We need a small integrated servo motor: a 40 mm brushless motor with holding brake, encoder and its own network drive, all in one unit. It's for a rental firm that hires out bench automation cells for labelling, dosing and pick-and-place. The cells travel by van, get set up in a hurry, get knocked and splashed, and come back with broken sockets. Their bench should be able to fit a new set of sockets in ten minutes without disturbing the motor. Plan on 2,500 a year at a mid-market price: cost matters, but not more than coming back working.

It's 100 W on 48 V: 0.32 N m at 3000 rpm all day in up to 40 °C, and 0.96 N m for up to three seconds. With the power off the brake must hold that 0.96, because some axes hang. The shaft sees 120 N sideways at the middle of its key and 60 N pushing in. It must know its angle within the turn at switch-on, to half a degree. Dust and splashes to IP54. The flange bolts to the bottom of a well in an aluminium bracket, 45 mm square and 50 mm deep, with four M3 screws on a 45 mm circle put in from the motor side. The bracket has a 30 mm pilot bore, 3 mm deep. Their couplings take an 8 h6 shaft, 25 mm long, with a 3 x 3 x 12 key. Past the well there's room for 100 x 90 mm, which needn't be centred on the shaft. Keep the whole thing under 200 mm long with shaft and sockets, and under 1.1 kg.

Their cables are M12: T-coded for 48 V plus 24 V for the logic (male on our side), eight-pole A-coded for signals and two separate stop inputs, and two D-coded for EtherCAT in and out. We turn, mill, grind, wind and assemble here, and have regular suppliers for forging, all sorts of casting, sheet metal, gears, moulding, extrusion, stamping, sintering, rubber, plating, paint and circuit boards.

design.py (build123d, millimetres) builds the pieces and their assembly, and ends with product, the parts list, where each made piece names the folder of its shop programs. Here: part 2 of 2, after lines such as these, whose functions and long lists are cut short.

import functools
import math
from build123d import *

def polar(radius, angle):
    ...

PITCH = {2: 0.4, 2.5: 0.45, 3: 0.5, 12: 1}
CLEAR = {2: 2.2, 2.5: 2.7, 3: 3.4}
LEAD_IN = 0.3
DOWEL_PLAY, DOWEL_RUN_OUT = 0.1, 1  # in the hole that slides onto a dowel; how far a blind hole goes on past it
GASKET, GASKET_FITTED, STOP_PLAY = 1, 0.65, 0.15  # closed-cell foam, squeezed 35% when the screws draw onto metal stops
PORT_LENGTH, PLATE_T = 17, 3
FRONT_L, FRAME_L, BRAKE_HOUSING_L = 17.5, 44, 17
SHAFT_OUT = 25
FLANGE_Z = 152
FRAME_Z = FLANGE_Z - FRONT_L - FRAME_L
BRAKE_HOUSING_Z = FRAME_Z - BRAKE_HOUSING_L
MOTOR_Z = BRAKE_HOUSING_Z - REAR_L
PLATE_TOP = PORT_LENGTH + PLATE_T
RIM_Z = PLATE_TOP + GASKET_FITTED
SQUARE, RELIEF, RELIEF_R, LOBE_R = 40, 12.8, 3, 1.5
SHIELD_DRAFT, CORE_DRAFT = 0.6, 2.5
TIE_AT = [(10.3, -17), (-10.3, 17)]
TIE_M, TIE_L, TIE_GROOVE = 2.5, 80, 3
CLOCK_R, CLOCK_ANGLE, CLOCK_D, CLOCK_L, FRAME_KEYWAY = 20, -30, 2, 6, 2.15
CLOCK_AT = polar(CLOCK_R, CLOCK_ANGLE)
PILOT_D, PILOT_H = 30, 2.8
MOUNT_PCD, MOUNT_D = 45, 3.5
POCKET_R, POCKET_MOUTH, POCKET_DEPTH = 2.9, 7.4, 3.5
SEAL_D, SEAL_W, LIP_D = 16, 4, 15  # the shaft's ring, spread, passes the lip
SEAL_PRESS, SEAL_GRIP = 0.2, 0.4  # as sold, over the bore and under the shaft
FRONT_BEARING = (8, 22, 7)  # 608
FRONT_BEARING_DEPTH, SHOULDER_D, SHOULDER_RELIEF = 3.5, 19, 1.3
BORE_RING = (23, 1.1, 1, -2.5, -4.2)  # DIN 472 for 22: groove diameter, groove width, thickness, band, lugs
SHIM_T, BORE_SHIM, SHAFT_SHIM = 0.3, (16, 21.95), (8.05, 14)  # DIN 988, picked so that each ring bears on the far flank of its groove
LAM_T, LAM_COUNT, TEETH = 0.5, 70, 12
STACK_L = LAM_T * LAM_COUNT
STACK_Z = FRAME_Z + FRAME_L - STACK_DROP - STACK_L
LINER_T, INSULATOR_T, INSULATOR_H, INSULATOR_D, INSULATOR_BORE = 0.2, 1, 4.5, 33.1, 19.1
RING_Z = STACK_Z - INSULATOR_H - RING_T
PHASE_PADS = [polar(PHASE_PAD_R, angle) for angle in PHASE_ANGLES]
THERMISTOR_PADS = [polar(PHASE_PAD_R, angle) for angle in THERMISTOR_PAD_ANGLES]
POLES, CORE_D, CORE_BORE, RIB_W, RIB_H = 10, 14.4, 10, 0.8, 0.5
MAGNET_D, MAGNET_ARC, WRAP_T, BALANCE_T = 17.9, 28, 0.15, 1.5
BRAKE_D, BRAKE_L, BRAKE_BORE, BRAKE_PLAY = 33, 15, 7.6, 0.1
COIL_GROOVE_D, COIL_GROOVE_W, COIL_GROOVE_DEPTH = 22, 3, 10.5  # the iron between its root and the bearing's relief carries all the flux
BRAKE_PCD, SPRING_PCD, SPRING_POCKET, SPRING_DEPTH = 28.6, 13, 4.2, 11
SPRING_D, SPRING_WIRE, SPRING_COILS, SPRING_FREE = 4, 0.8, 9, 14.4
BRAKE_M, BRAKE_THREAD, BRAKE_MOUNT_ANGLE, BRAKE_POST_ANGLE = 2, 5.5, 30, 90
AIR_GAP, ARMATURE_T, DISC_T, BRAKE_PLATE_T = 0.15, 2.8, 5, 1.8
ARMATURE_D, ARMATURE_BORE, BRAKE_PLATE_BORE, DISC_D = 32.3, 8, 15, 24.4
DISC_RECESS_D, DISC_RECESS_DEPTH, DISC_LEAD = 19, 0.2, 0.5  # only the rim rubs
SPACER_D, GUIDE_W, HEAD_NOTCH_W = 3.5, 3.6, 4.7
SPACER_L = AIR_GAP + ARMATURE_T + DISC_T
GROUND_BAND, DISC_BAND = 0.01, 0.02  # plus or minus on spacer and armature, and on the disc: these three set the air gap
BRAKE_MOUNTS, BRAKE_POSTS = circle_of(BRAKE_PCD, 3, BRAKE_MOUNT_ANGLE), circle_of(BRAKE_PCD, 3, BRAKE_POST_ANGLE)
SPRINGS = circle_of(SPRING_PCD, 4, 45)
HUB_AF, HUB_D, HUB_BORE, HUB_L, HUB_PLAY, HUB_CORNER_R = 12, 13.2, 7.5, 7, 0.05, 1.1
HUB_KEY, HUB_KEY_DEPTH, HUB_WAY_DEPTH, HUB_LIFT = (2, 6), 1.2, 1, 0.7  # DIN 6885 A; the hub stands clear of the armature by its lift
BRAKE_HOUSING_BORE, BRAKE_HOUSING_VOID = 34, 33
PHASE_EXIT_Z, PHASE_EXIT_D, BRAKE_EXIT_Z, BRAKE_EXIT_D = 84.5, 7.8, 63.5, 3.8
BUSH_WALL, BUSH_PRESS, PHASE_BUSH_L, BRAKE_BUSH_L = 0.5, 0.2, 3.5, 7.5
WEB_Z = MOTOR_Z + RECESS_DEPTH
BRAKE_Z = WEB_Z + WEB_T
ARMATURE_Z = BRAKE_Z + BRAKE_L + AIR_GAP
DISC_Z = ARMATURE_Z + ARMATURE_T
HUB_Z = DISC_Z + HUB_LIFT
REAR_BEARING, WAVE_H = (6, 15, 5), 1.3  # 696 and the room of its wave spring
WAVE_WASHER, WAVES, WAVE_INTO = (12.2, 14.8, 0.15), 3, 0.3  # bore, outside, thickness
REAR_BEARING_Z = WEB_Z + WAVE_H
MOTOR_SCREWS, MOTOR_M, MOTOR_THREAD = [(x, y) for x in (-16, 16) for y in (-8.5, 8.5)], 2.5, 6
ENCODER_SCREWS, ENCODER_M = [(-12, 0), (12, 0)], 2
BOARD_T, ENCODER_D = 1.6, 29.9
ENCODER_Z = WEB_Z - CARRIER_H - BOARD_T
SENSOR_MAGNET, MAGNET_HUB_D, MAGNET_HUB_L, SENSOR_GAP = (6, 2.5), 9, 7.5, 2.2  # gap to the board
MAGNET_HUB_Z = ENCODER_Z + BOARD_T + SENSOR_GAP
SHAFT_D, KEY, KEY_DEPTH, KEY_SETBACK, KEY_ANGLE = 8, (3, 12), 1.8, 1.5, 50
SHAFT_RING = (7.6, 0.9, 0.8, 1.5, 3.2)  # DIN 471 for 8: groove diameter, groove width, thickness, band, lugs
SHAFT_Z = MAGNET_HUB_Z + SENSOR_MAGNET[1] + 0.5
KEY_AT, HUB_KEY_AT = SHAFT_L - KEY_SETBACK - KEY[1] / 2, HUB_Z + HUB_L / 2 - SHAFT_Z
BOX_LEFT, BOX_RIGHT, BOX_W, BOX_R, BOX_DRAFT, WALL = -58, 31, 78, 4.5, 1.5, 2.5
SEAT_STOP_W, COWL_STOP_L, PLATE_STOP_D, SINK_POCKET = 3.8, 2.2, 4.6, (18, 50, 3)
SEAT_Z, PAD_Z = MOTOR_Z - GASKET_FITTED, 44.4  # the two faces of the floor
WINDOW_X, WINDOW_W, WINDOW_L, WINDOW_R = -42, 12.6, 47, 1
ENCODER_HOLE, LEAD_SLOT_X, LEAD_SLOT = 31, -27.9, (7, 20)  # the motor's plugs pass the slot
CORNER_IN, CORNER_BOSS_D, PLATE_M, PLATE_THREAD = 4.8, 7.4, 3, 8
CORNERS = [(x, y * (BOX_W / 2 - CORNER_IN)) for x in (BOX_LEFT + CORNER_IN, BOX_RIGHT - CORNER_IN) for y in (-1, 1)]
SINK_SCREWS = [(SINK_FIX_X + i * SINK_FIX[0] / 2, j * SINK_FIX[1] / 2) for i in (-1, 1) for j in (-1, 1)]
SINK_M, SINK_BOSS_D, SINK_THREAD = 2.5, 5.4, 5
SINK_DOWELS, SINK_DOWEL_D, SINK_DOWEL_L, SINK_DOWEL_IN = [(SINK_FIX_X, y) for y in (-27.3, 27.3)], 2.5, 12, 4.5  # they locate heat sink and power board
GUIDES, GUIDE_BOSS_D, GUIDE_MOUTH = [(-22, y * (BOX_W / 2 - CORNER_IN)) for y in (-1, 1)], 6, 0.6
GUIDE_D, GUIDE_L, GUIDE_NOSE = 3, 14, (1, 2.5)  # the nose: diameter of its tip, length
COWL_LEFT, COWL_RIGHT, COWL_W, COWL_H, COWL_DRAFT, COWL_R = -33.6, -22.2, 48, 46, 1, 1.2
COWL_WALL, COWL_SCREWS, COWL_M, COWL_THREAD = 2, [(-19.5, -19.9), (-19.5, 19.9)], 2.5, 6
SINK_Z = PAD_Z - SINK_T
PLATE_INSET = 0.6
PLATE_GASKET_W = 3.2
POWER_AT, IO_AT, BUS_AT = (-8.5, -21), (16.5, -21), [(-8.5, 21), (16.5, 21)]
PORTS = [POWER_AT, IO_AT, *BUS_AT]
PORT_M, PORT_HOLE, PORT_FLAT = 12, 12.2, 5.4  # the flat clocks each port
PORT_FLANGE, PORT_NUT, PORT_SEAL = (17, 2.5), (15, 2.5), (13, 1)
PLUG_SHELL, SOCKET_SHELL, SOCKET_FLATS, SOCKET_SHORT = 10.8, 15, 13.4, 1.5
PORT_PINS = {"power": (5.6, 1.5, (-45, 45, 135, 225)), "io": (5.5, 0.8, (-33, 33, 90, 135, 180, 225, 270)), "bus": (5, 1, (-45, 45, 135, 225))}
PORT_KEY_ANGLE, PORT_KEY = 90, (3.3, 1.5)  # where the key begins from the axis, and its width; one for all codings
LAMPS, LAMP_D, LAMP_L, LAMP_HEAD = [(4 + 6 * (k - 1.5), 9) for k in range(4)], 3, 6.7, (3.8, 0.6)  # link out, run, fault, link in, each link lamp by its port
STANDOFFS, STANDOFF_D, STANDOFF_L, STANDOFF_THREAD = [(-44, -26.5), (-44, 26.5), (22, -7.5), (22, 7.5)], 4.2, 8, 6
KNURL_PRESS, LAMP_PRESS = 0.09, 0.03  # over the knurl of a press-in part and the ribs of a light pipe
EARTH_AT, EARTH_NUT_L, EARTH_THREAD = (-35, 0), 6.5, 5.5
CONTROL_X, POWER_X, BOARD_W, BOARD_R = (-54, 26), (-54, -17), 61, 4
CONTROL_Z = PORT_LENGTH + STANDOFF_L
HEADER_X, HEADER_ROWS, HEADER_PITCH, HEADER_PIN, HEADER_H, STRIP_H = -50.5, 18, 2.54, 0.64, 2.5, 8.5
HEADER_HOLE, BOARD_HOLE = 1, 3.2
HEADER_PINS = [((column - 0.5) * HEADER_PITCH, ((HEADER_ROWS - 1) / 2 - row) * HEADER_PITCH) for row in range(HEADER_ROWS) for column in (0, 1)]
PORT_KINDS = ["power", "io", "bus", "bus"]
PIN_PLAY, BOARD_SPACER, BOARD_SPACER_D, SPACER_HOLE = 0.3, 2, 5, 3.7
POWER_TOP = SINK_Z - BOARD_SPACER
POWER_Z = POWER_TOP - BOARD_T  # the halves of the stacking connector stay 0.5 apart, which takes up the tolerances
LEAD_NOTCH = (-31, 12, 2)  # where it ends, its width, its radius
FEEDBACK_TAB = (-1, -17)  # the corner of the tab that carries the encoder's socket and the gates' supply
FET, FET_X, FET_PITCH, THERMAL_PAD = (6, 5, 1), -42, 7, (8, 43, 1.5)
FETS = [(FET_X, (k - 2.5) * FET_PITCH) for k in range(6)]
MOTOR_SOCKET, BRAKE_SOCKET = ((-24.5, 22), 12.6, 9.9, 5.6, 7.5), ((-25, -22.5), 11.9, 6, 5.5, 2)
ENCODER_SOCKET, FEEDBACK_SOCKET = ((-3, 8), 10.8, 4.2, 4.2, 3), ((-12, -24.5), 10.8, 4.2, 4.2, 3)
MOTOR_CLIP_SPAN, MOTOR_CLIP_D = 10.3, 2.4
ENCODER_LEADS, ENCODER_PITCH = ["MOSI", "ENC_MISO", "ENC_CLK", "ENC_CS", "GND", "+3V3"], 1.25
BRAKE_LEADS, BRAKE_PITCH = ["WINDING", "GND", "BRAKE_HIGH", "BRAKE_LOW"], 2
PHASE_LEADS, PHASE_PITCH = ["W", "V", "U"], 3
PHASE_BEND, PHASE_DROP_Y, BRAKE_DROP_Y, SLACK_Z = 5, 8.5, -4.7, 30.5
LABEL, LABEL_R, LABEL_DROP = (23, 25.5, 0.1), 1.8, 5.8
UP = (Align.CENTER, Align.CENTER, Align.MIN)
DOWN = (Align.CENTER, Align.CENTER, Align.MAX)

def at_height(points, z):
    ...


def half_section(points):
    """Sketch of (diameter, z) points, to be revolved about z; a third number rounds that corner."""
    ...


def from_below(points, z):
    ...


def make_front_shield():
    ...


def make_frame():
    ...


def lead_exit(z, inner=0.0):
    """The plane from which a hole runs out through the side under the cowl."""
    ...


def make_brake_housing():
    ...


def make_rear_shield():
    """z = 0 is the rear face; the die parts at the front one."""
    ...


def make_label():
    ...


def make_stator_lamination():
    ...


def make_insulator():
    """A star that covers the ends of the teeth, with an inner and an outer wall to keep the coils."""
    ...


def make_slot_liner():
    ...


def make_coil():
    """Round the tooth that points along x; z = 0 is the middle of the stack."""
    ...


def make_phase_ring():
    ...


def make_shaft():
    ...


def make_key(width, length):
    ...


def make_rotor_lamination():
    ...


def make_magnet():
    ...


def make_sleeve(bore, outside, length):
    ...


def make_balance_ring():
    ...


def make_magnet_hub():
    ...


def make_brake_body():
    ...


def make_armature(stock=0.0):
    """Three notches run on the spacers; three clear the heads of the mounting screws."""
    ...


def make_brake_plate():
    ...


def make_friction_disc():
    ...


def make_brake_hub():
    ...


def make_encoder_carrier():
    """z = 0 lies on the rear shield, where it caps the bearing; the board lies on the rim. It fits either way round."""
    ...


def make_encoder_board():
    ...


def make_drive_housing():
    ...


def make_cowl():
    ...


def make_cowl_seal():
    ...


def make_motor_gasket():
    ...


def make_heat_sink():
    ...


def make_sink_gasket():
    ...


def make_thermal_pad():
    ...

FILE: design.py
# ================================================================ Rear plate and boards
def rim_outline(inset):
    with BuildSketch() as outline:
        with Locations(((BOX_LEFT + BOX_RIGHT) / 2, 0)):
            RectangleRounded(BOX_RIGHT - BOX_LEFT - 2 * inset, BOX_W - 2 * inset, BOX_R - inset)
    return outline.sketch


def keyed_circle(diameter, flat):
    with BuildSketch() as outline:
        Circle(diameter / 2)
        with Locations((flat, 0)):
            Rectangle(diameter, diameter, align=(Align.MIN, Align.CENTER), mode=Mode.SUBTRACT)
    return outline.sketch


def make_rear_plate():
    with BuildPart() as plate:
        with BuildSketch():
            add(rim_outline(PLATE_INSET))
            with Locations(*PORTS):
                add(keyed_circle(PORT_HOLE, PORT_FLAT), mode=Mode.SUBTRACT)
        extrude(amount=PLATE_T)
        for points, d in ((CORNERS, CLEAR[PLATE_M]), ([*STANDOFFS, EARTH_AT], STANDOFF_D), (GUIDES, GUIDE_D), (LAMPS, LAMP_D)):
            with Locations(*points):
                Hole(d / 2)
    return plate.part


def make_plate_gasket():
    with BuildSketch() as opening:
        add(rim_outline(PLATE_INSET + PLATE_GASKET_W))
        with Locations(*CORNERS):
            Circle(CORNER_IN, mode=Mode.SUBTRACT)
        with Locations(*GUIDES):
            Circle(GUIDE_BOSS_D / 2 + LEAD_IN, mode=Mode.SUBTRACT)
    with BuildPart() as gasket:
        with BuildSketch():
            add(rim_outline(PLATE_INSET))
            add(opening.sketch, mode=Mode.SUBTRACT)
            with Locations(*CORNERS):
                Circle(PLATE_STOP_D / 2 + STOP_PLAY, mode=Mode.SUBTRACT)
            with Locations(*GUIDES):
                Circle(GUIDE_D / 2 + STOP_PLAY, mode=Mode.SUBTRACT)
        extrude(amount=GASKET)
    return gasket.part


def port_pins(kind):
    circle, _, angles = PORT_PINS[kind]
    return [polar(circle / 2, PORT_KEY_ANGLE + angle) for angle in angles] + ([(0, 0)] if kind == "io" else [])


def board_outline(span):
    with BuildSketch() as outline:
        with Locations((sum(span) / 2, 0)):
            RectangleRounded(span[1] - span[0], BOARD_W, BOARD_R)
    return outline.sketch


def power_outline():
    with BuildSketch() as outline:
        add(board_outline((POWER_X[0], FEEDBACK_TAB[0])))
        with Locations((POWER_X[1], FEEDBACK_TAB[1])):
            RectangleRounded(BOARD_W, BOARD_W, LEAD_NOTCH[2], align=(Align.MIN, Align.MIN), mode=Mode.SUBTRACT)
        for corner in (FEEDBACK_TAB, (POWER_X[1], BOARD_W / 2)):
            fillet(outline.vertices().sort_by_distance((*corner, 0))[0], BOARD_R)
        with Locations((LEAD_NOTCH[0], 0)):
            RectangleRounded(BOARD_W, *LEAD_NOTCH[1:], align=(Align.MIN, Align.CENTER), mode=Mode.SUBTRACT)
    return outline.sketch


def make_control_board():
    with BuildPart() as board:
        extrude(board_outline(CONTROL_X), BOARD_T)
        with Locations(*STANDOFFS):
            Hole(BOARD_HOLE / 2)
        with Locations((HEADER_X, 0)), Locations(*HEADER_PINS):
            Hole(HEADER_HOLE / 2)
        for place, kind in zip(PORTS, PORT_KINDS):
            with Locations(place), Locations(*port_pins(kind)):
                Hole((PORT_PINS[kind][1] + PIN_PLAY) / 2)
    return board.part


def make_power_board():
    with BuildPart() as board:
        extrude(power_outline(), BOARD_T)
        with Locations(*SINK_SCREWS):
            Hole(SPACER_HOLE / 2)
        with Locations(*SINK_DOWELS):
            Hole((SINK_DOWEL_D + DOWEL_PLAY) / 2)
        with Locations(MOTOR_SOCKET[0]), GridLocations(MOTOR_CLIP_SPAN, 0, 2, 1):
            Hole(MOTOR_CLIP_D / 2)
        with Locations((HEADER_X, 0)), Locations(*HEADER_PINS):
            Hole(HEADER_HOLE / 2)
    return board.part


# ================================================================ Bought parts
def make_screw(thread, length, head):
    """head: "cap" ISO 4762 or "pan" ISO 7045."""
    d, h = {"cap": {2: (3.8, 2), 2.5: (4.5, 2.5)}, "pan": {2: (4, 1.6), 2.5: (5, 2.1), 3: (5.6, 2.4)}}[head][thread]
    with BuildPart() as screw:
        revolve(half_section([(0, -length), (0.76 * thread, -length), (thread, -length + 0.12 * thread), (thread, 0), (d, 0), (d, h), (0, h)]), Axis.Z)
        fillet(screw.edges().sort_by(Axis.Z)[-1], 0.55 * h if head == "pan" else 0.1 * h)
        with BuildSketch(Plane.XY.offset(h)):
            if head == "pan":
                Rectangle(thread, 0.22 * thread)
                Rectangle(0.22 * thread, thread)
            else:
                RegularPolygon(0.38 * thread, 6, major_radius=False)
        extrude(amount=-0.55 * h, mode=Mode.SUBTRACT)
    return screw.part


def make_dowel(d, length):
    """ISO 2338."""
    with BuildPart() as dowel:
        Cylinder(d / 2, length, align=UP)
        chamfer(dowel.edges().filter_by(GeomType.CIRCLE), d / 10)
    return dowel.part


def make_guide_pin():
    (tip, nose), seat = GUIDE_NOSE, GUIDE_D + KNURL_PRESS
    with BuildPart() as pin:
        revolve(half_section([(0, 0), (seat, 0), (seat, PLATE_T), (GUIDE_D, PLATE_T), (GUIDE_D, GUIDE_L - nose), (tip, GUIDE_L), (0, GUIDE_L)]), Axis.Z)
    return pin.part


def make_light_pipe():
    """z = 0 lies on the plate's outer face; its ribs grip in the plate."""
    (head_d, head_h), ribs = LAMP_HEAD, LAMP_D + LAMP_PRESS
    with BuildPart() as pipe:
        revolve(half_section([(0, -head_h), (head_d, -head_h, head_h / 2), (head_d, 0), (ribs, 0), (ribs, PLATE_T), (LAMP_D - LEAD_IN, LAMP_L), (0, LAMP_L)]), Axis.Z)
    return pipe.part


def make_board_spacer():
    """z = 0 lies on the board; its knurled shank goes right through it, so that the screw's head bears on metal."""
    with BuildPart() as spacer:
        Cylinder(BOARD_SPACER_D / 2, BOARD_SPACER, align=UP)
        Cylinder((SPACER_HOLE + KNURL_PRESS) / 2, BOARD_T, align=DOWN)
        Hole(CLEAR[SINK_M] / 2)
    return spacer.part


def make_bearing_ring(size, inner):
    """The outer ring takes in the balls and shields."""
    bore, outside, width = size
    land = bore + 0.32 * (outside - bore)
    with BuildPart() as ring:
        if inner:
            add(make_sleeve(bore, land, width))
        else:
            race = outside - 0.2 * (outside - bore)
            section = [(land + 0.1, 0.3), (race, 0.3), (race, 0), (outside, 0), (outside, width), (race, width), (race, width - 0.3), (land + 0.1, width - 0.3)]
            revolve(half_section(section), Axis.Z)
    return ring.part


def make_retaining_ring(groove, _, thickness, band, lug):
    """As it sits in its groove; band and lugs stand outward if they are positive."""
    def annulus(width):
        with BuildSketch() as ring:
            Circle(groove / 2 + max(width, 0))
            Circle(groove / 2 + min(width, 0), mode=Mode.SUBTRACT)
        return ring.sketch

    gap, beside = groove / 5, (Align.MIN, Align.CENTER)
    with BuildPart() as ring:
        with BuildSketch():
            add(annulus(lug))
            Rectangle(groove, gap + 1.5 * abs(lug), align=beside, mode=Mode.INTERSECT)
            add(annulus(band))
            Rectangle(groove, gap, align=beside, mode=Mode.SUBTRACT)
            with Locations((groove / 2 + lug / 2 - 0.4, 0)), GridLocations(0, gap + 0.75 * abs(lug), 1, 2):
                Circle(0.2 * abs(lug), mode=Mode.SUBTRACT)
        extrude(amount=thickness)
    return ring.part


def make_shaft_seal():
    outside, lip = SEAL_D + SEAL_PRESS, SHAFT_D - SEAL_GRIP
    with BuildPart() as seal:
        section = [(outside, 0), (outside, SEAL_W), (SHAFT_D + 1, SEAL_W), (lip, 1.5), (SHAFT_D + 1, 0.6), (SHAFT_D + 2.5, 0.6), (SHAFT_D + 3, 3), (SEAL_D - 2, 3), (SEAL_D - 2, 0)]
        revolve(half_section(section), Axis.Z)
    return seal.part


def make_o_ring():
    with BuildPart() as ring:
        Torus(sum(PORT_SEAL) / 2, PORT_SEAL[1] / 2)
    return ring.part


def thread_ridges(root, crest, start, count):
    """The turns of an outside thread that shows, as (diameter, z)."""
    return [point for k in range(count) for point in ((root, start + k + 0.1), (crest, start + k + 0.45), (crest, start + k + 0.55), (root, start + k + 0.9))]


def make_port(kind):
    """A front-mounting M12 panel connector with solder pins; z = 0 lies on the plate's outer face."""
    pins, pin_d, (flange_d, flange_h), (seal, cord) = port_pins(kind), PORT_PINS[kind][1], PORT_FLANGE, PORT_SEAL
    end = -PORT_LENGTH + (0 if kind == "power" else SOCKET_SHORT)
    with BuildPart() as port:
        if kind == "power":
            shell = [(PLUG_SHELL - 0.6, end), (PLUG_SHELL, end + 0.3), *thread_ridges(PLUG_SHELL, PORT_M, end + 2.5, 6), (PLUG_SHELL, end + 8.5), (PORT_M, end + 9), (PORT_M, -flange_h)]
            revolve(half_section([(0, end + 10), (8.4, end + 10), (8.4, end), *shell, (0, -flange_h)]), Axis.Z)
            with BuildSketch(Plane.XY.offset(end)):  # the thread stands in two segments, for quick locking
                with GridLocations(PORT_M + 8, 0, 2, 1):
                    Rectangle(PORT_M, PORT_M)
                Circle(PLUG_SHELL / 2, mode=Mode.SUBTRACT)
            extrude(amount=9, mode=Mode.SUBTRACT)
            with Locations(*at_height(pins, end + 3)):
                Cylinder(pin_d / 2, 7, align=UP)
            with Locations((0, 0, end + 1)), PolarLocations(PORT_KEY[0] + 0.7, 1, PORT_KEY_ANGLE):
                Box(1.2, PORT_KEY[1] - 0.2, 9, align=UP)
        else:
            shell = [(SOCKET_SHELL - 0.6, end), (SOCKET_SHELL, end + 0.3), (SOCKET_SHELL, end + 8.4), (PORT_M, end + 9), *thread_ridges(PORT_M, PORT_M + 1.2, end + 9, 3), (PORT_M, -flange_h)]
            revolve(half_section([(0, end + 0.5), (8, end + 0.5), (8, end + 7.5), (PORT_M, end + 7.5), (PORT_M, end), *shell, (0, -flange_h)]), Axis.Z)
            with Locations((0, 0, end)), GridLocations(SOCKET_FLATS + 2, 0, 2, 1):
                Box(2, SOCKET_SHELL, 9, align=UP, mode=Mode.SUBTRACT)
            with Locations(*from_below(pins, end)):
                Hole(pin_d / 2 + 0.2, 6)
            with Locations((0, 0, end)), PolarLocations(PORT_KEY[0] + 0.7, 1, PORT_KEY_ANGLE):
                Box(1.4, PORT_KEY[1], 7.5, align=UP, mode=Mode.SUBTRACT)
        groove = [(seal + 2.8 * cord, 0), (seal + 2.8 * cord, -0.8 * cord), (seal, -0.8 * cord), (seal, 0)]
        revolve(half_section([(0, -flange_h), (flange_d, -flange_h), (flange_d, 0), *groove, (0, 0)]), Axis.Z)
        extrude(keyed_circle(PORT_M, PORT_FLAT - 0.1), STANDOFF_L - 1)
        Cylinder(PORT_FLAT - 0.8, STANDOFF_L, align=UP)
        with Locations(*pins):
            Cylinder(pin_d / 2, STANDOFF_L + BOARD_T + 1, align=UP)
    return port.part


def make_port_nut():
    with BuildPart() as nut:
        with BuildSketch():
            RegularPolygon(PORT_NUT[0] / 2, 6, major_radius=False)
            Circle(PORT_M / 2, mode=Mode.SUBTRACT)
        extrude(amount=PORT_NUT[1])
    return nut.part


def make_header(socket):
    """The two halves of the stacking connector; z = 0 lies on the board that each is soldered to."""
    way, height, tail, reach = (1, STRIP_H, BOARD_T + 1, 6) if socket else (-1, HEADER_H, BOARD_T + 1, 6)
    with BuildPart() as half:
        Box(2 * HEADER_PITCH, HEADER_ROWS * HEADER_PITCH, height, align=UP if socket else DOWN)
        with BuildSketch(mode=Mode.PRIVATE) as pins:
            with Locations(*HEADER_PINS):
                Rectangle(HEADER_PIN, HEADER_PIN)
        extrude(pins.sketch, -way * tail)
        extrude(Pos(0, 0, way * height) * pins.sketch, -reach, mode=Mode.SUBTRACT if socket else Mode.ADD)
    return half.part


def make_plug(socket):
    """It enters its socket from -y, keyed by a rib."""
    _, width, length, height, proud = socket
    with BuildPart() as plug:
        with Locations((0, (-1 - proud) / 2, height / 2)):
            Box(width - 1.6, length - 1 + proud, height - 1.6)
            with Locations((0, 0, height / 2 - 0.8)):
                Box(2, length - 1 + proud, 0.8)
    return plug.part


def make_socket(socket):
    with BuildPart() as shroud:
        Box(*socket[1:4], align=UP)
        add(make_plug(socket), mode=Mode.SUBTRACT)
    return shroud.part


def make_motor_socket():
    with BuildPart() as socket:
        add(make_socket(MOTOR_SOCKET))
        with GridLocations(MOTOR_CLIP_SPAN, 0, 2, 1):
            Cylinder(MOTOR_CLIP_D / 2 - 0.1, BOARD_T, align=DOWN)
    return socket.part


def make_wave_washer():
    """Two turns, crest to crest. Free it stands 2.3 high; it is drawn a little into the carrier, on which it presses."""
    bore, outside, thickness = WAVE_WASHER
    middle, steps = (WAVE_H + WAVE_INTO) / 2, 6
    rise = middle - 0.8 * thickness
    with BuildPart() as wave:
        for k in range(steps + 1):
            with BuildSketch(Plane.XZ.rotated((0, 0, 180 / WAVES * k / steps))):
                with Locations((bore / 2, rise * math.sin(math.pi / 2 * k / steps) ** 2)):
                    Rectangle((outside - bore) / 2, thickness, align=(Align.MIN, Align.MIN))
        loft()
    with BuildPart() as washer:
        with PolarLocations(0, WAVES):
            add([wave.part, wave.part.mirror(Plane.XZ)])
        mirror(about=Plane.XY.offset(middle))
    return washer.part


def make_transistor():
    with BuildPart() as transistor:
        Box(*FET, align=UP)
    return transistor.part


def make_sensor_magnet():
    with BuildPart() as magnet:
        Cylinder(SENSOR_MAGNET[0] / 2, SENSOR_MAGNET[1], align=UP)
        chamfer(magnet.edges().filter_by(GeomType.CIRCLE), 0.2)
    return magnet.part


def make_lead_bush(hole, length):
    return make_sleeve(hole + BUSH_PRESS - 2 * BUSH_WALL, hole + BUSH_PRESS, length)


def make_insert(length, thread, knurl_from):
    """A blind press-in insert, open at its top; its knurl lies in the plate."""
    with BuildPart() as insert:
        Cylinder(STANDOFF_D / 2, length, align=UP)
        with Locations((0, 0, knurl_from)):
            Cylinder((STANDOFF_D + KNURL_PRESS) / 2, PLATE_T, align=UP)
        with Locations((0, 0, length)):
            Hole(PLATE_M / 2, thread)
    return insert.part


def make_brake_coil():
    return make_sleeve(COIL_GROOVE_D - COIL_GROOVE_W + 0.2, COIL_GROOVE_D + COIL_GROOVE_W - 0.2, COIL_GROOVE_DEPTH - 0.3)


def make_brake_spacer():
    return make_sleeve(CLEAR[BRAKE_M], SPACER_D, SPACER_L)


def make_brake_spring():
    return make_sleeve(SPRING_D - 2 * SPRING_WIRE, SPRING_D, SPRING_DEPTH + AIR_GAP)


# ================================================================ Leads
def lead(d, colour, *points):
    return {"d": d, "finish": colour + " plastic", "through": [["frame", list(point), list(way)] for point, way in points]}


def plug_back(socket, z, way, pitch, k, count):
    """Where lead k of count enters the plug of a socket that hangs under the height z."""
    (x, y), _, length, height, proud = socket
    return x + pitch * (k - (count - 1) / 2), y + way * (length / 2 + proud), z - height / 2


def phase_lead(k, colour):
    """From the phase ring out of the motor's side, down the cowl, through the floor, and in a loop of slack to the motor plug."""
    down, out, side, bend = (0, 0, -1), (-1, 0, 0), 1.8 * (1 - k), PHASE_BEND
    end, x, y, z = plug_back(MOTOR_SOCKET, POWER_Z, -1, PHASE_PITCH, k, len(PHASE_LEADS)), LEAD_SLOT_X - side, PHASE_DROP_Y - bend, PAD_Z - bend / 2
    return lead(
        1.6, colour, ((*PHASE_PADS[k], RING_Z), down), ((-SQUARE / 2, side, PHASE_EXIT_Z), out), ((COWL_RIGHT, side, PHASE_EXIT_Z), out),
        ((LEAD_SLOT_X, side, PHASE_EXIT_Z - 6), down), ((x, PHASE_DROP_Y, MOTOR_Z + 6), down), ((x, PHASE_DROP_Y, z + bend), down),
        ((x, y, z), (0, -1, 0)), (((x + end[0]) / 2, y - bend, z - bend), down), ((end[0], y, z - 2 * bend), (0, 1, 0)), (end, (0, 1, 0)),
    )


def to_brake_plug(k):
    """The last stretch of the four thin leads: through the floor and the board's notch, and in a sag to their plug."""
    end, x = plug_back(BRAKE_SOCKET, POWER_Z, 1, BRAKE_PITCH, k, len(BRAKE_LEADS)), LEAD_SLOT_X + 1.2 * (k - 1.3)
    sag = ((x + end[0]) / 2, BRAKE_DROP_Y - 4, SLACK_Z + 1)
    return ((x, BRAKE_DROP_Y, MOTOR_Z + 3), (0, 0, -1)), ((x, BRAKE_DROP_Y, POWER_Z - 2), (0, 0, -1)), (sag, (0, -1, 0)), (end, (0, -1, 0))


def thermistor_lead(k):
    """From the phase ring, under the phase leads through their bush."""
    down, out, side, z = (0, 0, -1), (-1, 0, 0), 0.6 - 1.2 * k, PHASE_EXIT_Z - 1.8
    return lead(
        1, "yellow", ((*THERMISTOR_PADS[k], RING_Z), down), ((-BRAKE_HOUSING_BORE / 2 + 1, side, z), out), ((COWL_RIGHT, side, z), out),
        ((LEAD_SLOT_X + 1.8, side, z - 5), down), *to_brake_plug(k),
    )


def brake_lead(k, colour):
    out, side = (-1, 0, 0), 1.2 * k - 0.6
    return lead(
        1, colour, ((-(COIL_GROOVE_D + COIL_GROOVE_W) / 2, side, BRAKE_EXIT_Z), out), ((COWL_RIGHT, side, BRAKE_EXIT_Z), out),
        ((LEAD_SLOT_X + 2, side - 1, BRAKE_EXIT_Z - 4), (0, -0.3, -1)), *to_brake_plug(k + 2),
    )


def encoder_lead(k):
    """In a sag from the encoder to the power board: both ends stay in the housing, and nothing ties the rear plate."""
    start = plug_back(ENCODER_SOCKET, ENCODER_Z, -1, ENCODER_PITCH, k, len(ENCODER_LEADS))
    end = plug_back(FEEDBACK_SOCKET, POWER_Z, 1, ENCODER_PITCH, k, len(ENCODER_LEADS))
    sag = ((start[0] + end[0]) / 2, (start[1] + end[1]) / 2, SLACK_Z)
    return lead(0.65, "grey", (start, (0, -1, 0)), (sag, (-0.5, -1, 0)), (end, (0, -1, 0)))


def copies(name, count):
    return [f"{name}-{k + 1}" for k in range(count)]


def put(names, way=None, travel=None, **more):
    step = {"put": [names] if isinstance(names, str) else list(names), **more}
    return {**step, "from": way, "travel": travel} if way else step


def each(places, piece):
    return [place * piece for place in places]


def placed(points, z):
    return [Pos(x, y, z) for x, y in points]


if __name__ == "__main__":
    turned, over = Rot(0, 0, KEY_ANGLE), Rot(180, 0, 0)
    teeth = [Rot(0, 0, 360 * k / TEETH) for k in range(TEETH)]
    layers = [Pos(0, 0, STACK_Z + k * LAM_T) for k in range(LAM_COUNT)]
    front_bearing_z = FLANGE_Z - FRONT_BEARING_DEPTH - FRONT_BEARING[2]
    brake_face, brake_plate_z = BRAKE_Z + BRAKE_L, DISC_Z + DISC_T
    control_top = CONTROL_Z + BOARD_T
    at_motor_socket = Pos(*MOTOR_SOCKET[0], POWER_Z) * Rot(0, 180, 0)
    at_brake_socket = Pos(*BRAKE_SOCKET[0], POWER_Z) * over
    at_signal_sockets = [Pos(*ENCODER_SOCKET[0], ENCODER_Z) * Rot(0, 180, 0), Pos(*FEEDBACK_SOCKET[0], POWER_Z) * over]
    assembly = Compound(children=[
        Pos(0, 0, RIM_Z) * make_drive_housing(),  # Drive housing-1
        Pos(0, 0, FLANGE_Z) * make_front_shield(),  # Front shield-1
        Pos(0, 0, FRAME_Z) * make_frame(),  # Stator frame-1
        Pos(0, 0, BRAKE_HOUSING_Z) * make_brake_housing(),  # Brake housing-1
        Pos(0, 0, MOTOR_Z) * make_rear_shield(),  # Rear shield-1
        *each(placed(TIE_AT, FLANGE_Z - POCKET_DEPTH), make_screw(TIE_M, TIE_L, "pan")),  # Tie screw

        *each([Pos(*CLOCK_AT, z - CLOCK_L / 2) for z in (FRAME_Z + FRAME_L, FRAME_Z, BRAKE_HOUSING_Z)], make_dowel(CLOCK_D, CLOCK_L)),  # Motor dowel
        Pos(0, SQUARE / 2 + LABEL[2] / 2, FLANGE_Z - LABEL_DROP - LABEL[1] / 2) * Rot(-90 - SHIELD_DRAFT / 2, 0, 0) * make_label(),  # Label-1
        *each(layers, make_stator_lamination()),  # Stator lamination
        *each([Pos(0, 0, STACK_Z + STACK_L), Pos(0, 0, STACK_Z) * over], make_insulator()),  # End insulator
        *each([tooth * Pos(0, 0, STACK_Z - INSULATOR_T) for tooth in teeth], make_slot_liner()),  # Slot liner
        *each([tooth * Pos(0, 0, STACK_Z + STACK_L / 2) for tooth in teeth], make_coil()),  # Stator coil
        Pos(0, 0, RING_Z) * make_phase_ring(),  # Phase ring-1
        Pos(0, 0, SHAFT_Z) * turned * make_shaft(),  # Shaft-1
        turned * Pos(SHAFT_D / 2 - KEY_DEPTH, 0, SHAFT_Z + KEY_AT) * make_key(*KEY),  # Key-1
        turned * Pos(HUB_BORE / 2 - HUB_KEY_DEPTH, 0, SHAFT_Z + HUB_KEY_AT) * make_key(*HUB_KEY),  # Hub key-1
        *each([layer * turned for layer in layers], make_rotor_lamination()),  # Rotor lamination
        *each([Pos(0, 0, STACK_Z) * Rot(0, 0, KEY_ANGLE + 360 * k / POLES) for k in range(POLES)], make_magnet()),  # Rotor magnet
        Pos(0, 0, STACK_Z - BALANCE_T) * make_sleeve(MAGNET_D, MAGNET_D + 2 * WRAP_T, STACK_L + 2 * BALANCE_T),  # Magnet wrap-1
        *each([Pos(0, 0, STACK_Z + STACK_L), Pos(0, 0, STACK_Z - BALANCE_T)], make_balance_ring()),  # Balance ring
        Pos(0, 0, front_bearing_z) * make_bearing_ring(FRONT_BEARING, True),  # Front bearing inner-1
        Pos(0, 0, front_bearing_z) * make_bearing_ring(FRONT_BEARING, False),  # Front bearing outer-1
        Pos(0, 0, front_bearing_z - SHIM_T) * make_sleeve(*BORE_SHIM, SHIM_T),  # Bore shim-1
        Pos(0, 0, front_bearing_z - SHIM_T - BORE_RING[2]) * make_retaining_ring(*BORE_RING),  # Bore ring-1
        Pos(0, 0, FLANGE_Z - FRONT_BEARING_DEPTH) * make_sleeve(*SHAFT_SHIM, SHIM_T),  # Shaft shim-1
        Pos(0, 0, FLANGE_Z - FRONT_BEARING_DEPTH + SHIM_T) * make_retaining_ring(*SHAFT_RING),  # Shaft ring-1
        Pos(0, 0, FLANGE_Z + PILOT_H - SEAL_W) * make_shaft_seal(),  # Shaft seal-1
        Pos(0, 0, REAR_BEARING_Z) * make_bearing_ring(REAR_BEARING, True),  # Rear bearing inner-1
        Pos(0, 0, REAR_BEARING_Z) * make_bearing_ring(REAR_BEARING, False),  # Rear bearing outer-1
        Pos(0, 0, WEB_Z - WAVE_INTO) * make_wave_washer(),  # Wave washer-1
        Pos(0, 0, BRAKE_Z) * make_brake_body(),  # Brake body-1
        Pos(0, 0, brake_face - COIL_GROOVE_DEPTH) * make_brake_coil(),  # Brake coil-1
        *each(placed(SPRINGS, brake_face - SPRING_DEPTH), make_brake_spring()),  # Brake spring
        *each(placed(BRAKE_POSTS, brake_face), make_brake_spacer()),  # Brake spacer
        Pos(0, 0, ARMATURE_Z) * make_armature(),  # Brake armature-1
        Pos(0, 0, DISC_Z) * turned * make_friction_disc(),  # Friction disc-1
        Pos(0, 0, brake_plate_z) * make_brake_plate(),  # Brake plate-1
        Pos(0, 0, HUB_Z) * turned * make_brake_hub(),  # Brake hub-1
        *each(placed(BRAKE_POSTS, brake_plate_z + BRAKE_PLATE_T), make_screw(BRAKE_M, 14, "cap")),  # Brake plate screw
        *each(placed(BRAKE_MOUNTS, brake_face), make_screw(BRAKE_M, 20, "cap")),  # Brake mounting screw
        lead_exit(PHASE_EXIT_Z, SQUARE / 2 - PHASE_BUSH_L).location * make_lead_bush(PHASE_EXIT_D, PHASE_BUSH_L),  # Phase lead bush-1
        lead_exit(BRAKE_EXIT_Z, SQUARE / 2 - BRAKE_BUSH_L).location * make_lead_bush(BRAKE_EXIT_D, BRAKE_BUSH_L),  # Brake lead bush-1
        Pos(0, 0, MAGNET_HUB_Z) * make_magnet_hub(),  # Magnet hub-1
        Pos(0, 0, MAGNET_HUB_Z) * make_sensor_magnet(),  # Encoder magnet-1
        Pos(0, 0, WEB_Z) * over * make_encoder_carrier(),  # Encoder carrier-1
        Pos(0, 0, ENCODER_Z) * make_encoder_board(),  # Encoder board-1
        *each(from_below(ENCODER_SCREWS, ENCODER_Z), make_screw(ENCODER_M, 16, "pan")),  # Encoder screw
        Pos(0, 0, MOTOR_Z - GASKET) * make_motor_gasket(),  # Motor gasket-1
        *each(from_below(MOTOR_SCREWS, PAD_Z), make_screw(MOTOR_M, 8, "cap")),  # Motor screw
        Pos(0, 0, MOTOR_Z) * make_cowl(),  # Cowl-1
        Plane((COWL_RIGHT - 1, 0, MOTOR_Z), x_dir=(0, 1, 0), z_dir=(1, 0, 0)).location * make_cowl_seal(),  # Cowl seal-1
        *each(from_below(COWL_SCREWS, PAD_Z), make_screw(COWL_M, 8, "cap")),  # Cowl screw
        Pos(WINDOW_X, 0, SINK_Z) * make_heat_sink(),  # Heat sink-1
        Pos(WINDOW_X, 0, PAD_Z) * make_sink_gasket(),  # Sink gasket-1
        Pos(FET_X, 0, SINK_Z - THERMAL_PAD[2]) * make_thermal_pad(),  # Thermal pad-1
        Pos(0, 0, POWER_Z) * make_power_board(),  # Power board-1
        *each(placed(FETS, POWER_TOP), make_transistor()),  # Power transistor
        *each(placed(SINK_SCREWS, POWER_TOP), make_board_spacer()),  # Board spacer
        *each(placed(SINK_DOWELS, PAD_Z + SINK_DOWEL_IN - SINK_DOWEL_L), make_dowel(SINK_DOWEL_D, SINK_DOWEL_L)),  # Sink dowel
        *each(from_below(SINK_SCREWS, POWER_Z), make_screw(SINK_M, 10, "pan")),  # Sink screw
        Pos(HEADER_X, 0, POWER_Z) * make_header(False),  # Pin header-1
        at_motor_socket * make_motor_socket(),  # Motor socket-1
        at_motor_socket * make_plug(MOTOR_SOCKET),  # Motor plug-1
        at_brake_socket * make_socket(BRAKE_SOCKET),  # Brake socket-1
        at_brake_socket * make_plug(BRAKE_SOCKET),  # Brake plug-1
        *each(at_signal_sockets, make_socket(ENCODER_SOCKET)),  # Encoder socket
        *each(at_signal_sockets, make_plug(ENCODER_SOCKET)),  # Encoder plug
        Pos(0, 0, CONTROL_Z) * make_control_board(),  # Control board-1
        Pos(HEADER_X, 0, control_top) * make_header(True),  # Socket strip-1
        *each(placed(STANDOFFS, PORT_LENGTH), make_insert(STANDOFF_L, STANDOFF_THREAD, 0)),  # Standoff
        *each(placed(STANDOFFS, control_top), make_screw(PLATE_M, 6, "pan")),  # Board screw
        Pos(0, 0, PORT_LENGTH) * make_rear_plate(),  # Rear plate-1
        Pos(0, 0, PLATE_TOP) * make_plate_gasket(),  # Plate gasket-1
        *each(from_below(CORNERS, PORT_LENGTH), make_screw(PLATE_M, 10, "pan")),  # Plate screw
        *each(placed(GUIDES, PORT_LENGTH), make_guide_pin()),  # Guide pin
        *each(placed(LAMPS, PORT_LENGTH), make_light_pipe()),  # Light pipe
        Pos(*EARTH_AT, PORT_LENGTH + EARTH_NUT_L) * over * make_insert(EARTH_NUT_L, EARTH_THREAD, EARTH_NUT_L - PLATE_T),  # Earth nut-1
        Pos(*EARTH_AT, PORT_LENGTH - 0.5) * make_sleeve(3.2, 7, 0.5),  # Earth washer-1
        Pos(*EARTH_AT, PORT_LENGTH - 0.5) * over * make_screw(PLATE_M, 5, "pan"),  # Earth screw-1
        Pos(*POWER_AT, PORT_LENGTH) * make_port("power"),  # Power port-1
        Pos(*IO_AT, PORT_LENGTH) * make_port("io"),  # IO port-1
        *each(placed(BUS_AT, PORT_LENGTH), make_port("bus")),  # Bus port
        *each(placed(PORTS, PORT_LENGTH - 0.3 * PORT_SEAL[1]), make_o_ring()),  # Port seal
        *each(placed(PORTS, PLATE_TOP), make_port_nut()),  # Port nut
    ])

    ABOVE, BELOW = [0, 0, 1], [0, 0, -1]
    BLACK = "#1a1a1c paint"
    stator_stack, rotor_stack = copies("Stator lamination", LAM_COUNT), copies("Rotor lamination", LAM_COUNT)
    coils, liners, magnets = copies("Stator coil", TEETH), copies("Slot liner", TEETH), copies("Rotor magnet", POLES)
    rings, dowels = copies("Balance ring", 2), copies("Motor dowel", 3)
    inserts = [*copies("Standoff", 4), "Earth nut-1", *copies("Guide pin", len(GUIDES)), *copies("Light pipe", len(LAMPS))]
    ports, transistors = ["Power port-1", "IO port-1", *copies("Bus port", 2)], copies("Power transistor", len(FETS))
    tie_thread = [{"male": True, "d": TIE_M, "pitch": PITCH[TIE_M], "from": [0, 0, 12 - TIE_L], "to": [0, 0, -TIE_L]}]
    port_thread = [{"male": True, "d": PORT_M, "pitch": PITCH[PORT_M], "from": [0, 0, 0], "to": [0, 0, STANDOFF_L - 1]}]

    def insert_thread(length, depth):
        return [{"male": False, "d": PLATE_M, "pitch": PITCH[PLATE_M], "from": [0, 0, length], "to": [0, 0, length - depth]}]

    def thickness(radius, height, band):
        return {"datums": [[radius, 0, 0]], "features": [{"at": [radius, 0, height], "place": band}]}

    def made(folder, material, finish):
        return {"folder": folder, "material": material, "finish": finish}

    def bought(name, material, finish, grams, **more):
        return {"bought": name, "material": material, "finish": finish, "grams": grams, **more}

    product = {
        "name": "Integrated brushless servo motor, 40 mm, 100 W, with brake and drive",
        "yearly": 2500,
        "pieces": {
            "Drive housing": made("drive_housing", "aluminium A380", BLACK),
            "Front shield": made("front_shield", "aluminium A380", BLACK),
            "Stator frame": made("stator_frame", "aluminium 6063-T6", BLACK),
            "Brake housing": made("brake_housing", "aluminium 6063-T6", BLACK),
            "Rear shield": made("rear_shield", "aluminium A380", BLACK),
            "Cowl": made("cowl", "aluminium A380", BLACK),
            "Heat sink": made("heat_sink", "aluminium 6063-T6", BLACK),
            "Rear plate": made("rear_plate", "aluminium 5052-H32", "aluminium"),
            "Label": made("label", "PET", "#c8c6ca plastic"),
            "Shaft": made("shaft", "steel C45", "steel"),
            "Stator lamination": made("stator_lamination", "electrical steel M400-50A", "steel"),  # sold annealed and coated with insulating bonding varnish
            "Rotor lamination": made("rotor_lamination", "electrical steel M400-50A", "steel"),  # the same grade
            "End insulator": made("end_insulator", "PPS-GF40", "#d8cfb4 plastic"),
            "Brake body": made("brake_body", "mild steel S235", "zinc steel"),
            "Brake armature": made("brake_armature", "mild steel S235", "nickel"),
            "Brake plate": made("brake_plate", "mild steel S235", "nickel"),
            "Friction disc": made("friction_disc", "phenolic laminate", "#4a443c plastic"),  # a moulded friction lining, fibre and filler in phenolic resin, for a friction of 0.4
            "Brake hub": made("brake_hub", "free-cutting steel 11SMnPb30", "blackened steel"),
            "Brake spacer": made("brake_spacer", "stainless steel 303", "stainless steel"),
            "Brake spring": made("brake_spring", "spring steel", "steel"),
            "Balance ring": made("balance_ring", "brass C360", "brass"),
            "Magnet hub": made("magnet_hub", "brass C360", "brass"),
            "Encoder carrier": made("encoder_carrier", "PPS-GF40", "black plastic"),
            "Motor gasket": made("motor_gasket", "foam", "black rubber"),  # closed-cell silicone foam, like the three below
            "Sink gasket": made("sink_gasket", "foam", "black rubber"),
            "Plate gasket": made("plate_gasket", "foam", "black rubber"),
            "Cowl seal": made("cowl_seal", "foam", "black rubber"),
            "Thermal pad": made("thermal_pad", "silicone", "#8fb0c9 rubber"),  # a soft, ceramic-filled gap pad
            "Phase ring": made("phase_ring", "FR4", "green plastic"),
            "Encoder board": made("encoder_board", "FR4", "green plastic"),
            "Power board": made("power_board", "FR4", "green plastic"),
            "Control board": made("control_board", "FR4", "green plastic"),
            "Stator coil": bought("enamelled copper winding wire 0.56 mm, class F, 19 turns", "copper", "copper", 3.7),
            "Brake coil": bought("self-bonded, taped coil of 0.15 mm enamelled wire, 915 turns, 24 V 9.3 W", "copper", "copper", 10),
            "Slot liner": bought("aramid paper slot liner 0.2 mm, formed", "card", "#e6dcc0 plastic", 0.12),  # aramid paper
            "Rotor magnet": bought("NdFeB N42SH arc magnet 17.9 x 14.4 x 35, 28 degrees", "steel", "nickel", 1.8),  # sintered NdFeB
            "Magnet wrap": bought("resin-impregnated glass banding tape 0.15 mm", "fabric", "#c9b77c plastic", 0.5),  # glass and epoxy
            "Encoder magnet": {"bought": "MAGNET 6x2.5"},  # magnetised across its diameter
            "Key": bought("parallel key DIN 6885 A 3x3x12", "steel C45", "blackened steel", 0.8),
            "Hub key": bought("parallel key DIN 6885 A 2x2x6", "steel C45", "blackened steel", 0.2),
            "Front bearing inner": {"bought": "BEARING 608"},
            "Front bearing outer": {"bought": "BEARING 608"},
            "Rear bearing inner": {"bought": "BEARING 696"},
            "Rear bearing outer": {"bought": "BEARING 696"},
            "Bore ring": bought("retaining ring DIN 472 22x1", "spring steel", "blackened steel", 1, flexible=True),
            "Shaft ring": bought("retaining ring DIN 471 8x0.8", "spring steel", "blackened steel", 0.2, flexible=True),
            "Wave washer": bought("crest-to-crest bearing preload wave washer 14.8 x 12.2 x 0.15, two turns, 2.3 free, 7.5 N at 1.3", "spring steel", "blackened steel", 0.13, flexible=True),
            "Bore shim": bought("shim washer DIN 988 16x22, picked from 0.2 to 0.7 in steps of 0.05", "spring steel", "steel", 0.4),
            "Shaft shim": bought("shim washer DIN 988 8x14, picked from 0.2 to 0.7 in steps of 0.05", "spring steel", "steel", 0.25),
            "Motor dowel": {"bought": "ISO2338 2x6"},
            "Sink dowel": {"bought": "ISO2338 2.5x12"},
            "Guide pin": bought("press-in locating pin 3 x 14 with knurled foot and tapered nose", "stainless steel 303", "stainless steel", 0.7),
            "Light pipe": bought("press-in panel light pipe 3 x 6.7", "PC", "clear", 0.06),
            "Shaft seal": bought("radial shaft lip seal 8x16x4 NBR", "rubber NBR", "black rubber", 1),
            "Phase lead bush": bought("silicone sleeve 8 x 0.5, 3.5 long", "silicone", "grey rubber", 0.05),
            "Brake lead bush": bought("silicone sleeve 4 x 0.5, 7.5 long", "silicone", "grey rubber", 0.05),
            "Tie screw": bought("self-sealing pan head motor tie screw M2.5 x 80, 8.8", "bolt steel 23MnB4", "blackened steel", 3.3, threads=tie_thread),  # an O-ring lies under its head
            "Brake plate screw": {"bought": "ISO4762 M2x14"},
            "Brake mounting screw": {"bought": "ISO4762 M2x20"},
            "Encoder screw": {"bought": "ISO7045 M2x16"},
            "Motor screw": {"bought": "ISO4762 M2.5x8"},
            "Cowl screw": {"bought": "ISO4762 M2.5x8"},
            "Sink screw": {"bought": "ISO7045 M2.5x10"},
            "Board screw": {"bought": "ISO7045 M3x6"},
            "Plate screw": {"bought": "ISO7045 M3x10"},
            "Earth screw": {"bought": "ISO7045 M3x5"},
            "Earth washer": {"bought": "ISO7089 M3"},
            "Standoff": bought("blind press-in standoff M3 x 8 with knurled foot", "stainless steel 303", "stainless steel", 0.6, threads=insert_thread(STANDOFF_L, STANDOFF_THREAD)),
            "Earth nut": bought("blind press-in nut M3 x 6.5 with knurled neck", "stainless steel 303", "stainless steel", 0.4, threads=insert_thread(EARTH_NUT_L, EARTH_THREAD)),
            "Board spacer": bought("broaching board spacer 5 x 2.7 x 2 with knurled shank", "brass C360", "nickel", 0.3),
            "Power transistor": bought("MOSFET CSD19534Q5A 100 V 44 A, 0.15 W", "PPS-GF40", "black plastic", 0.1),  # an epoxy package on a copper frame
            "Pin header": bought("pin header 2 x 18, pitch 2.54, 3 A a pin", "PBT-GF30", "black plastic", 2.4),
            "Socket strip": bought("socket strip 2 x 18, pitch 2.54, 3 A a pin", "PBT-GF30", "black plastic", 3.1),
            "Motor socket": bought("board socket Micro-Fit 3.0, 3 way, 10.5 A, side entry", "PA6-GF30", "black plastic", 1),
            "Motor plug": bought("crimp plug Micro-Fit 3.0, 3 way, 10.5 A, keyed", "PA6", "black plastic", 0.8),
            "Brake socket": bought("board socket JST PH 4 way, 2 A, side entry", "PA6-GF30", "white plastic", 0.5),
            "Brake plug": bought("crimp plug JST PH 4 way, 2 A, keyed", "PA6", "white plastic", 0.3),
            "Encoder socket": bought("board socket JST GH 6 way, side entry", "PA6-GF30", "white plastic", 0.2),
            "Encoder plug": bought("crimp plug JST GH 6 way, keyed", "PA6", "white plastic", 0.15),
            "Power port": bought("M12 panel connector, male, T-coded, 4 poles, 63 V 12 A, solder pins", "brass C360", "nickel", 13, threads=port_thread),
            "IO port": bought("M12 panel connector, female, A-coded, 8 poles, 30 V 2 A, solder pins", "brass C360", "nickel", 16, threads=port_thread),
            "Bus port": bought("M12 panel connector, female, D-coded, 4 poles, EtherCAT, solder pins", "brass C360", "nickel", 16, threads=port_thread),
            "Port nut": bought("panel nut M12x1, 15 across flats", "brass C360", "nickel", 1.7, threads=[{"male": False, "d": PORT_M, "pitch": PITCH[PORT_M], "from": [0, 0, 0], "to": [0, 0, PORT_NUT[1]]}]),
            "Port seal": {"bought": "ORING 13x1"},
        },
        "bodies": {
            "frame": ["Drive housing-1"],
            "rotor": [
                "Shaft-1", "Key-1", "Hub key-1", *rotor_stack, *magnets, *rings, "Magnet wrap-1", "Front bearing inner-1", "Rear bearing inner-1",
                "Shaft shim-1", "Shaft ring-1", "Brake hub-1", "Magnet hub-1", "Encoder magnet-1",
                "Friction disc-1",  # it turns with the hub, and also slides on it within the air gap
            ],
            "armature": ["Brake armature-1"],
        },
        # All screws but the earth screw go in with medium threadlocker; the motor's three spigots and the plate's inserts are set in sealant
        "joins": [
            *[[a, b, "glue"] for stack in (stator_stack, rotor_stack) for a, b in zip(stack, stack[1:])],  # baked bonding varnish
            *[[lamination, "Stator frame-1", "glue"] for lamination in stator_stack],
            *[[lamination, "Shaft-1", "glue"] for lamination in rotor_stack],
            # The wound stator is dipped, and the varnish holds these together
            ["End insulator-1", stator_stack[-1], "glue"], ["End insulator-2", stator_stack[0], "glue"],
            *[[coil, insulator, "glue"] for coil in coils for insulator in copies("End insulator", 2)],
            *[[liner, coil, "glue"] for liner, coil in zip(liners, coils)],
            *[[coil, "Phase ring-1", "solder"] for coil in coils],
            *[["Magnet wrap-1", name, "glue"] for name in (*magnets, *rings)],  # the magnets are first glued to the whole core, between its ribs
            *[[name, "Shaft-1", "glue"] for name in (*rings, "Brake hub-1", "Magnet hub-1")],
            *[[name, "Shaft-1", "press"] for name in ("Key-1", "Hub key-1", "Front bearing inner-1", "Rear bearing inner-1")],
            ["Encoder magnet-1", "Magnet hub-1", "glue"], ["Shaft seal-1", "Front shield-1", "press"],
            ["Brake coil-1", "Brake body-1", "glue"],  # potted
            ["Phase lead bush-1", "Brake housing-1", "press"], ["Brake lead bush-1", "Rear shield-1", "press"],
            ["Label-1", "Stator frame-1", "glue"],  # it is stuck across the seam, on the front shield too
            ["Cowl seal-1", "Cowl-1", "glue"], ["Thermal pad-1", "Heat sink-1", "glue"],
            *[[insert, "Rear plate-1", "press"] for insert in inserts],
            *[[dowel, housing, "press"] for dowel, housing in zip(dowels, ("Front shield-1", "Brake housing-1", "Rear shield-1"))],
            *[[dowel, "Drive housing-1", "press"] for dowel in copies("Sink dowel", len(SINK_DOWELS))],
            *[[spacer, "Power board-1", "press"] for spacer in copies("Board spacer", 4)],
            *[[name, "Power board-1", "solder"] for name in (*transistors, "Pin header-1", "Motor socket-1", "Brake socket-1", "Encoder socket-2")],
            *[[name, "Control board-1", "solder"] for name in (*ports, "Socket strip-1")],
            ["Encoder socket-1", "Encoder board-1", "solder"],
            # The plugs are held by their contacts and by a latch or detent of their own
            *[[name.replace("socket", "plug"), name, "press"] for name in ("Motor socket-1", "Brake socket-1", *copies("Encoder socket", 2))],
        ],
        "joints": [
            {"name": "shaft", "type": "hinge", "on": "frame", "moves": "rotor", "at": [0, 0, FLANGE_Z], "axis": ABOVE, "after": {"brake": AIR_GAP}},
            # The brake coil draws the armature back against its springs; it is no controlled axis and has no entry under drives
            {"name": "brake", "type": "slide", "on": "frame", "moves": "armature", "at": [0, 0, ARMATURE_Z], "axis": BELOW, "range": [0, AIR_GAP]},
        ],
        "stops": [
            {"joint": "brake", "at": 0, "between": ["Brake armature-1", "Friction disc-1"]},
            {"joint": "brake", "at": AIR_GAP, "between": ["Brake armature-1", "Brake body-1"]},
        ],
        "springs": [
            {"copy": spring, "from": ["frame", [x, y, brake_face - SPRING_DEPTH]], "to": ["armature", [x, y, ARMATURE_Z]]}
            for spring, (x, y) in zip(copies("Brake spring", 4), SPRINGS)
        ],
        # 48 V, 0.092 N m/A, 0.93 ohm between lines: 3.5 A rated with the flange on a metal bracket, 10.4 A peak for 3 s while the winding is under 110 C, 3000 rpm.
        # All twelve coils work on all ten magnets
        "drives": [{"joint": "shaft", "by": ["Stator coil-1", "Rotor magnet-1"], "rated": 0.32, "peak": 0.96, "speed": 18000, "brake": True}],
        # Rails: 48 V 3 A (11 A peak) and 24 V 0.2 A, which keeps the logic alive, come in at the power port, each through a fuse on the control board.
        #   There a 100 V step-down converter makes 12 V 0.2 A from either, and a second one 3.3 V 0.4 A from that.
        #   On the power board another 100 V converter makes the gates' 12 V 20 mA. A surge diode holds the link under 87 V.
        # DC link: three hybrid polymer capacitors (141 uF, 4 A of ripple against 2.2 A) on the control board's 48 V plane, and six ceramics of 10 uF at the bridge.
        # Braking: from 56 V a chopper on the control board switches 20 ohm across the link: 157 W at once, 5 J a stop, 4 W on average. Beyond that the drive trips and sets the brake.
        # Motor: six-transistor bridge on the power board, 48 V over six pins of the stacking connector; three leads of 0.75 mm2 to the phase ring.
        # Brake: its own 0.5 A fuse, a switch in each lead and a shunt on the power board; two leads of 0.14 mm2 to its coil.
        #   It gives 48 V for 50 ms (250 N of pull when hot and worn to a gap of 0.2), then pulses to a mean of 14 V 0.22 A (350 N, 3.1 W).
        # Encoder: 3.3 V and SPI from the processor, over the stacking connector and the power board; six leads of 0.05 mm2.
        # Winding thermistor: on the phase ring; two leads of 0.14 mm2 in the brake's plug. The drive cuts its current back from 130 C and trips at 145.
        # Bridge thermistor, bus voltage and the four shunts: on the power board, to the processor over the stacking connector.
        # Stop: two 24 V inputs at the IO port, off under 10 V or 2 mA. A takes the 12 V from the drivers of bridge and brake; B blocks their eight signals.
        #   Either stops the motor and drops the brake. The processor reads both back, and its timer stays off until it is reset over the bus.
        "cables": [
            *[phase_lead(k, colour) for k, colour in enumerate(("red", "white", "black"))],
            brake_lead(0, "blue"), brake_lead(1, "brown"), thermistor_lead(0), thermistor_lead(1),
            *[encoder_lead(k) for k in range(len(ENCODER_LEADS))],
        ],
        "order": [
            {"group": "stator", "steps": [
                put(stator_stack[0]), *[put(lamination, ABOVE, 5) for lamination in stator_stack[1:]],
                put(liners, ABOVE, 40), put("End insulator-1", ABOVE, 10), put("End insulator-2", BELOW, 10),
                *[put(coil, in_place="wound") for coil in coils], put("Phase ring-1", BELOW, 10),
            ]},
            {"group": "wound frame", "steps": [put("Stator frame-1"), put("@stator", ABOVE, 50)]},
            {"group": "rotor", "steps": [
                put("Shaft-1"), put(rings[0], BELOW, 90), *[put(lamination, BELOW, 90) for lamination in rotor_stack[::-1]],
                put(magnets, BELOW, 90), put(rings[1], BELOW, 55), put("Magnet wrap-1", in_place="wound"),
                put("Hub key-1", [*polar(1, KEY_ANGLE), 0], 8), put("Brake hub-1", BELOW, 40),
            ]},
            {"group": "brake magnet", "steps": [put("Brake body-1"), put("Brake coil-1", ABOVE, 15)]},
            # The coil's leads are threaded out through the shield's side first, and are drawn along the body's groove as it sinks into the cup
            {"group": "rear end", "steps": [
                put("Rear shield-1"), put(dowels[2], ABOVE, 8), put("@brake magnet", ABOVE, 25), put(copies("Brake mounting screw", 3), ABOVE, 35),
                put(copies("Brake spring", 4), ABOVE, 20), put(copies("Brake spacer", 3), ABOVE, 10), put("Brake armature-1", ABOVE, 12),
                put("Friction disc-1", ABOVE, 10), put("Brake plate-1", ABOVE, 10), put(copies("Brake plate screw", 3), ABOVE, 20),
            ]},
            {"group": "middle", "steps": [put("Brake housing-1"), put(dowels[1], ABOVE, 8)]},
            {"group": "encoder", "steps": [put("Encoder board-1"), put("Encoder socket-1", BELOW, 10)]},
            {"group": "cowl", "steps": [put("Cowl-1"), put("Cowl seal-1", [1, 0, 0], 15)]},
            {"group": "front end", "steps": [
                put("Front shield-1"), put(dowels[0], BELOW, 8), put(["Front bearing inner-1", "Front bearing outer-1"], BELOW, 20), put("Bore shim-1", BELOW, 15), put("Bore ring-1", BELOW, 15),
            ]},
            # The motor is built on its shaft, so that no pressing goes through the balls.
            # The shaft stands on its rear end, and a sleeve drives the front bearing's inner ring through the seal's bore
            {"group": "motor", "steps": [
                put("@rotor"), put("@front end", ABOVE, 50), put("Shaft shim-1", ABOVE, 30), put("Shaft ring-1", ABOVE, 30), put("Shaft seal-1", ABOVE, 30),
                put("@wound frame", BELOW, 95), put("@middle", BELOW, 50),
                # The brake's coil is powered for this step: the disc lies loose, the hub's nose centres it, and the shaft is rocked until the hexagon drops in
                put("@rear end", BELOW, 40), put(copies("Tie screw", 2), ABOVE, 110),
                # The shaft now stands on its bare output end, and a sleeve drives the rear bearing's inner ring
                put(["Rear bearing inner-1", "Rear bearing outer-1"], BELOW, 15), put("Wave washer-1", BELOW, 10),
                put("Magnet hub-1", BELOW, 10), put("Encoder magnet-1", BELOW, 10), put("Encoder carrier-1", BELOW, 15),
                put("@encoder", BELOW, 10), put(copies("Encoder screw", 2), BELOW, 25), put("Encoder plug-1", [0, -1, 0], 6),
                # Bushes and plug housings go onto the leads here, on the bench; the cowl's slot then goes over them
                put(["Phase lead bush-1", "Brake lead bush-1"], [-1, 0, 0], 12), put("@cowl", [-1, 0, 0], 20),
            ]},
            {"group": "sink", "steps": [put("Heat sink-1"), put("Thermal pad-1", BELOW, 5), put("Sink gasket-1", ABOVE, 20)]},
            {"group": "power stage", "steps": [
                put("Power board-1"), put(copies("Board spacer", 4), ABOVE, 5), put(transistors, ABOVE, 5),
                put(["Pin header-1", "Motor socket-1", "Brake socket-1", "Encoder socket-2"], BELOW, 10),
            ]},
            {"group": "controller", "steps": [put("Control board-1"), put("Socket strip-1", ABOVE, 10)]},
            # Plate, ports and control board come off, and are changed, as one: four screws and no lead
            {"group": "rear", "steps": [
                put("Rear plate-1"), put(inserts, BELOW, 16), put(copies("Port seal", 4), BELOW, 5), put(ports, BELOW, 15), put(copies("Port nut", 4), ABOVE, 10),
                put("@controller", ABOVE, 10), put(copies("Board screw", 4), ABOVE, 10), put("Plate gasket-1", ABOVE, 20),
                put("Earth washer-1", BELOW, 5), put("Earth screw-1", BELOW, 10),
            ]},
            # Motor and cowl go down together, with their three plugs hanging through the floor's slot and hole
            put("Drive housing-1"), put(copies("Sink dowel", len(SINK_DOWELS)), BELOW, 30), put("Motor gasket-1", ABOVE, 12), put("@motor", ABOVE, 25),
            put(copies("Motor screw", 4), BELOW, 40), put(copies("Cowl screw", 2), BELOW, 40),
            put("@sink", BELOW, 45), put("@power stage", BELOW, 25), put(copies("Sink screw", 4), BELOW, 35),
            put("Motor plug-1", path=[[0, -10, 0], [0, 0, -20]]), put("Brake plug-1", path=[[0, 6, 0], [0, 0, -20]]), put("Encoder plug-2", path=[[0, 4, 0], [0, 0, -20]]),
            put("@rear", BELOW, 20), put(copies("Plate screw", 4), BELOW, 15),
            put("Key-1", [*polar(1, KEY_ANGLE), 0], 10), put("Label-1", [0, 1, 0], 5),
        ],
        "show": [
            {"move": {"brake": AIR_GAP}, "seconds": 0.3},
            {"move": {"shaft": 720}, "seconds": 2, "steady": True},
            {"move": {"shaft": 630}, "seconds": 0.8},
            {"move": {"shaft": 810}, "seconds": 0.8},
            {"move": {"shaft": 0}, "seconds": 1.8},
            {"move": {"brake": 0}, "seconds": 0.3},
        ],
        "tolerances": {
            "Front shield": {"features": [{"at": [PILOT_D / 2, 0, PILOT_H / 2], "size": "h7"}]},
            "Brake spacer": thickness((SPACER_D + CLEAR[BRAKE_M]) / 4, SPACER_L, GROUND_BAND),
            "Brake armature": thickness(COIL_GROOVE_D / 2, ARMATURE_T, GROUND_BAND),
            "Friction disc": thickness((DISC_D + DISC_RECESS_D) / 4, DISC_T, DISC_BAND),
        },
        "stands": False,
        "mounted": ["Front shield-1"],
        "spec": {
            "size": [BOX_RIGHT - BOX_LEFT, BOX_W, FLANGE_Z + SHAFT_OUT],
            "grams": 900,
            "volts": 48,
            "watts": 100,
            "mates": [["Front shield-1", f"PCD {MOUNT_PCD}"]],
            "loads": [
                {"on": "Shaft-1", "newtons": 120, "way": [1, 0, 0], "at": [0, 0, SHAFT_Z + KEY_AT]},
                {"on": "Shaft-1", "newtons": 60, "way": BELOW, "at": [0, 0, FLANGE_Z + SHAFT_OUT]},
                {"joint": "shaft", "newton_metres": 0.96},
            ],
        },
    }
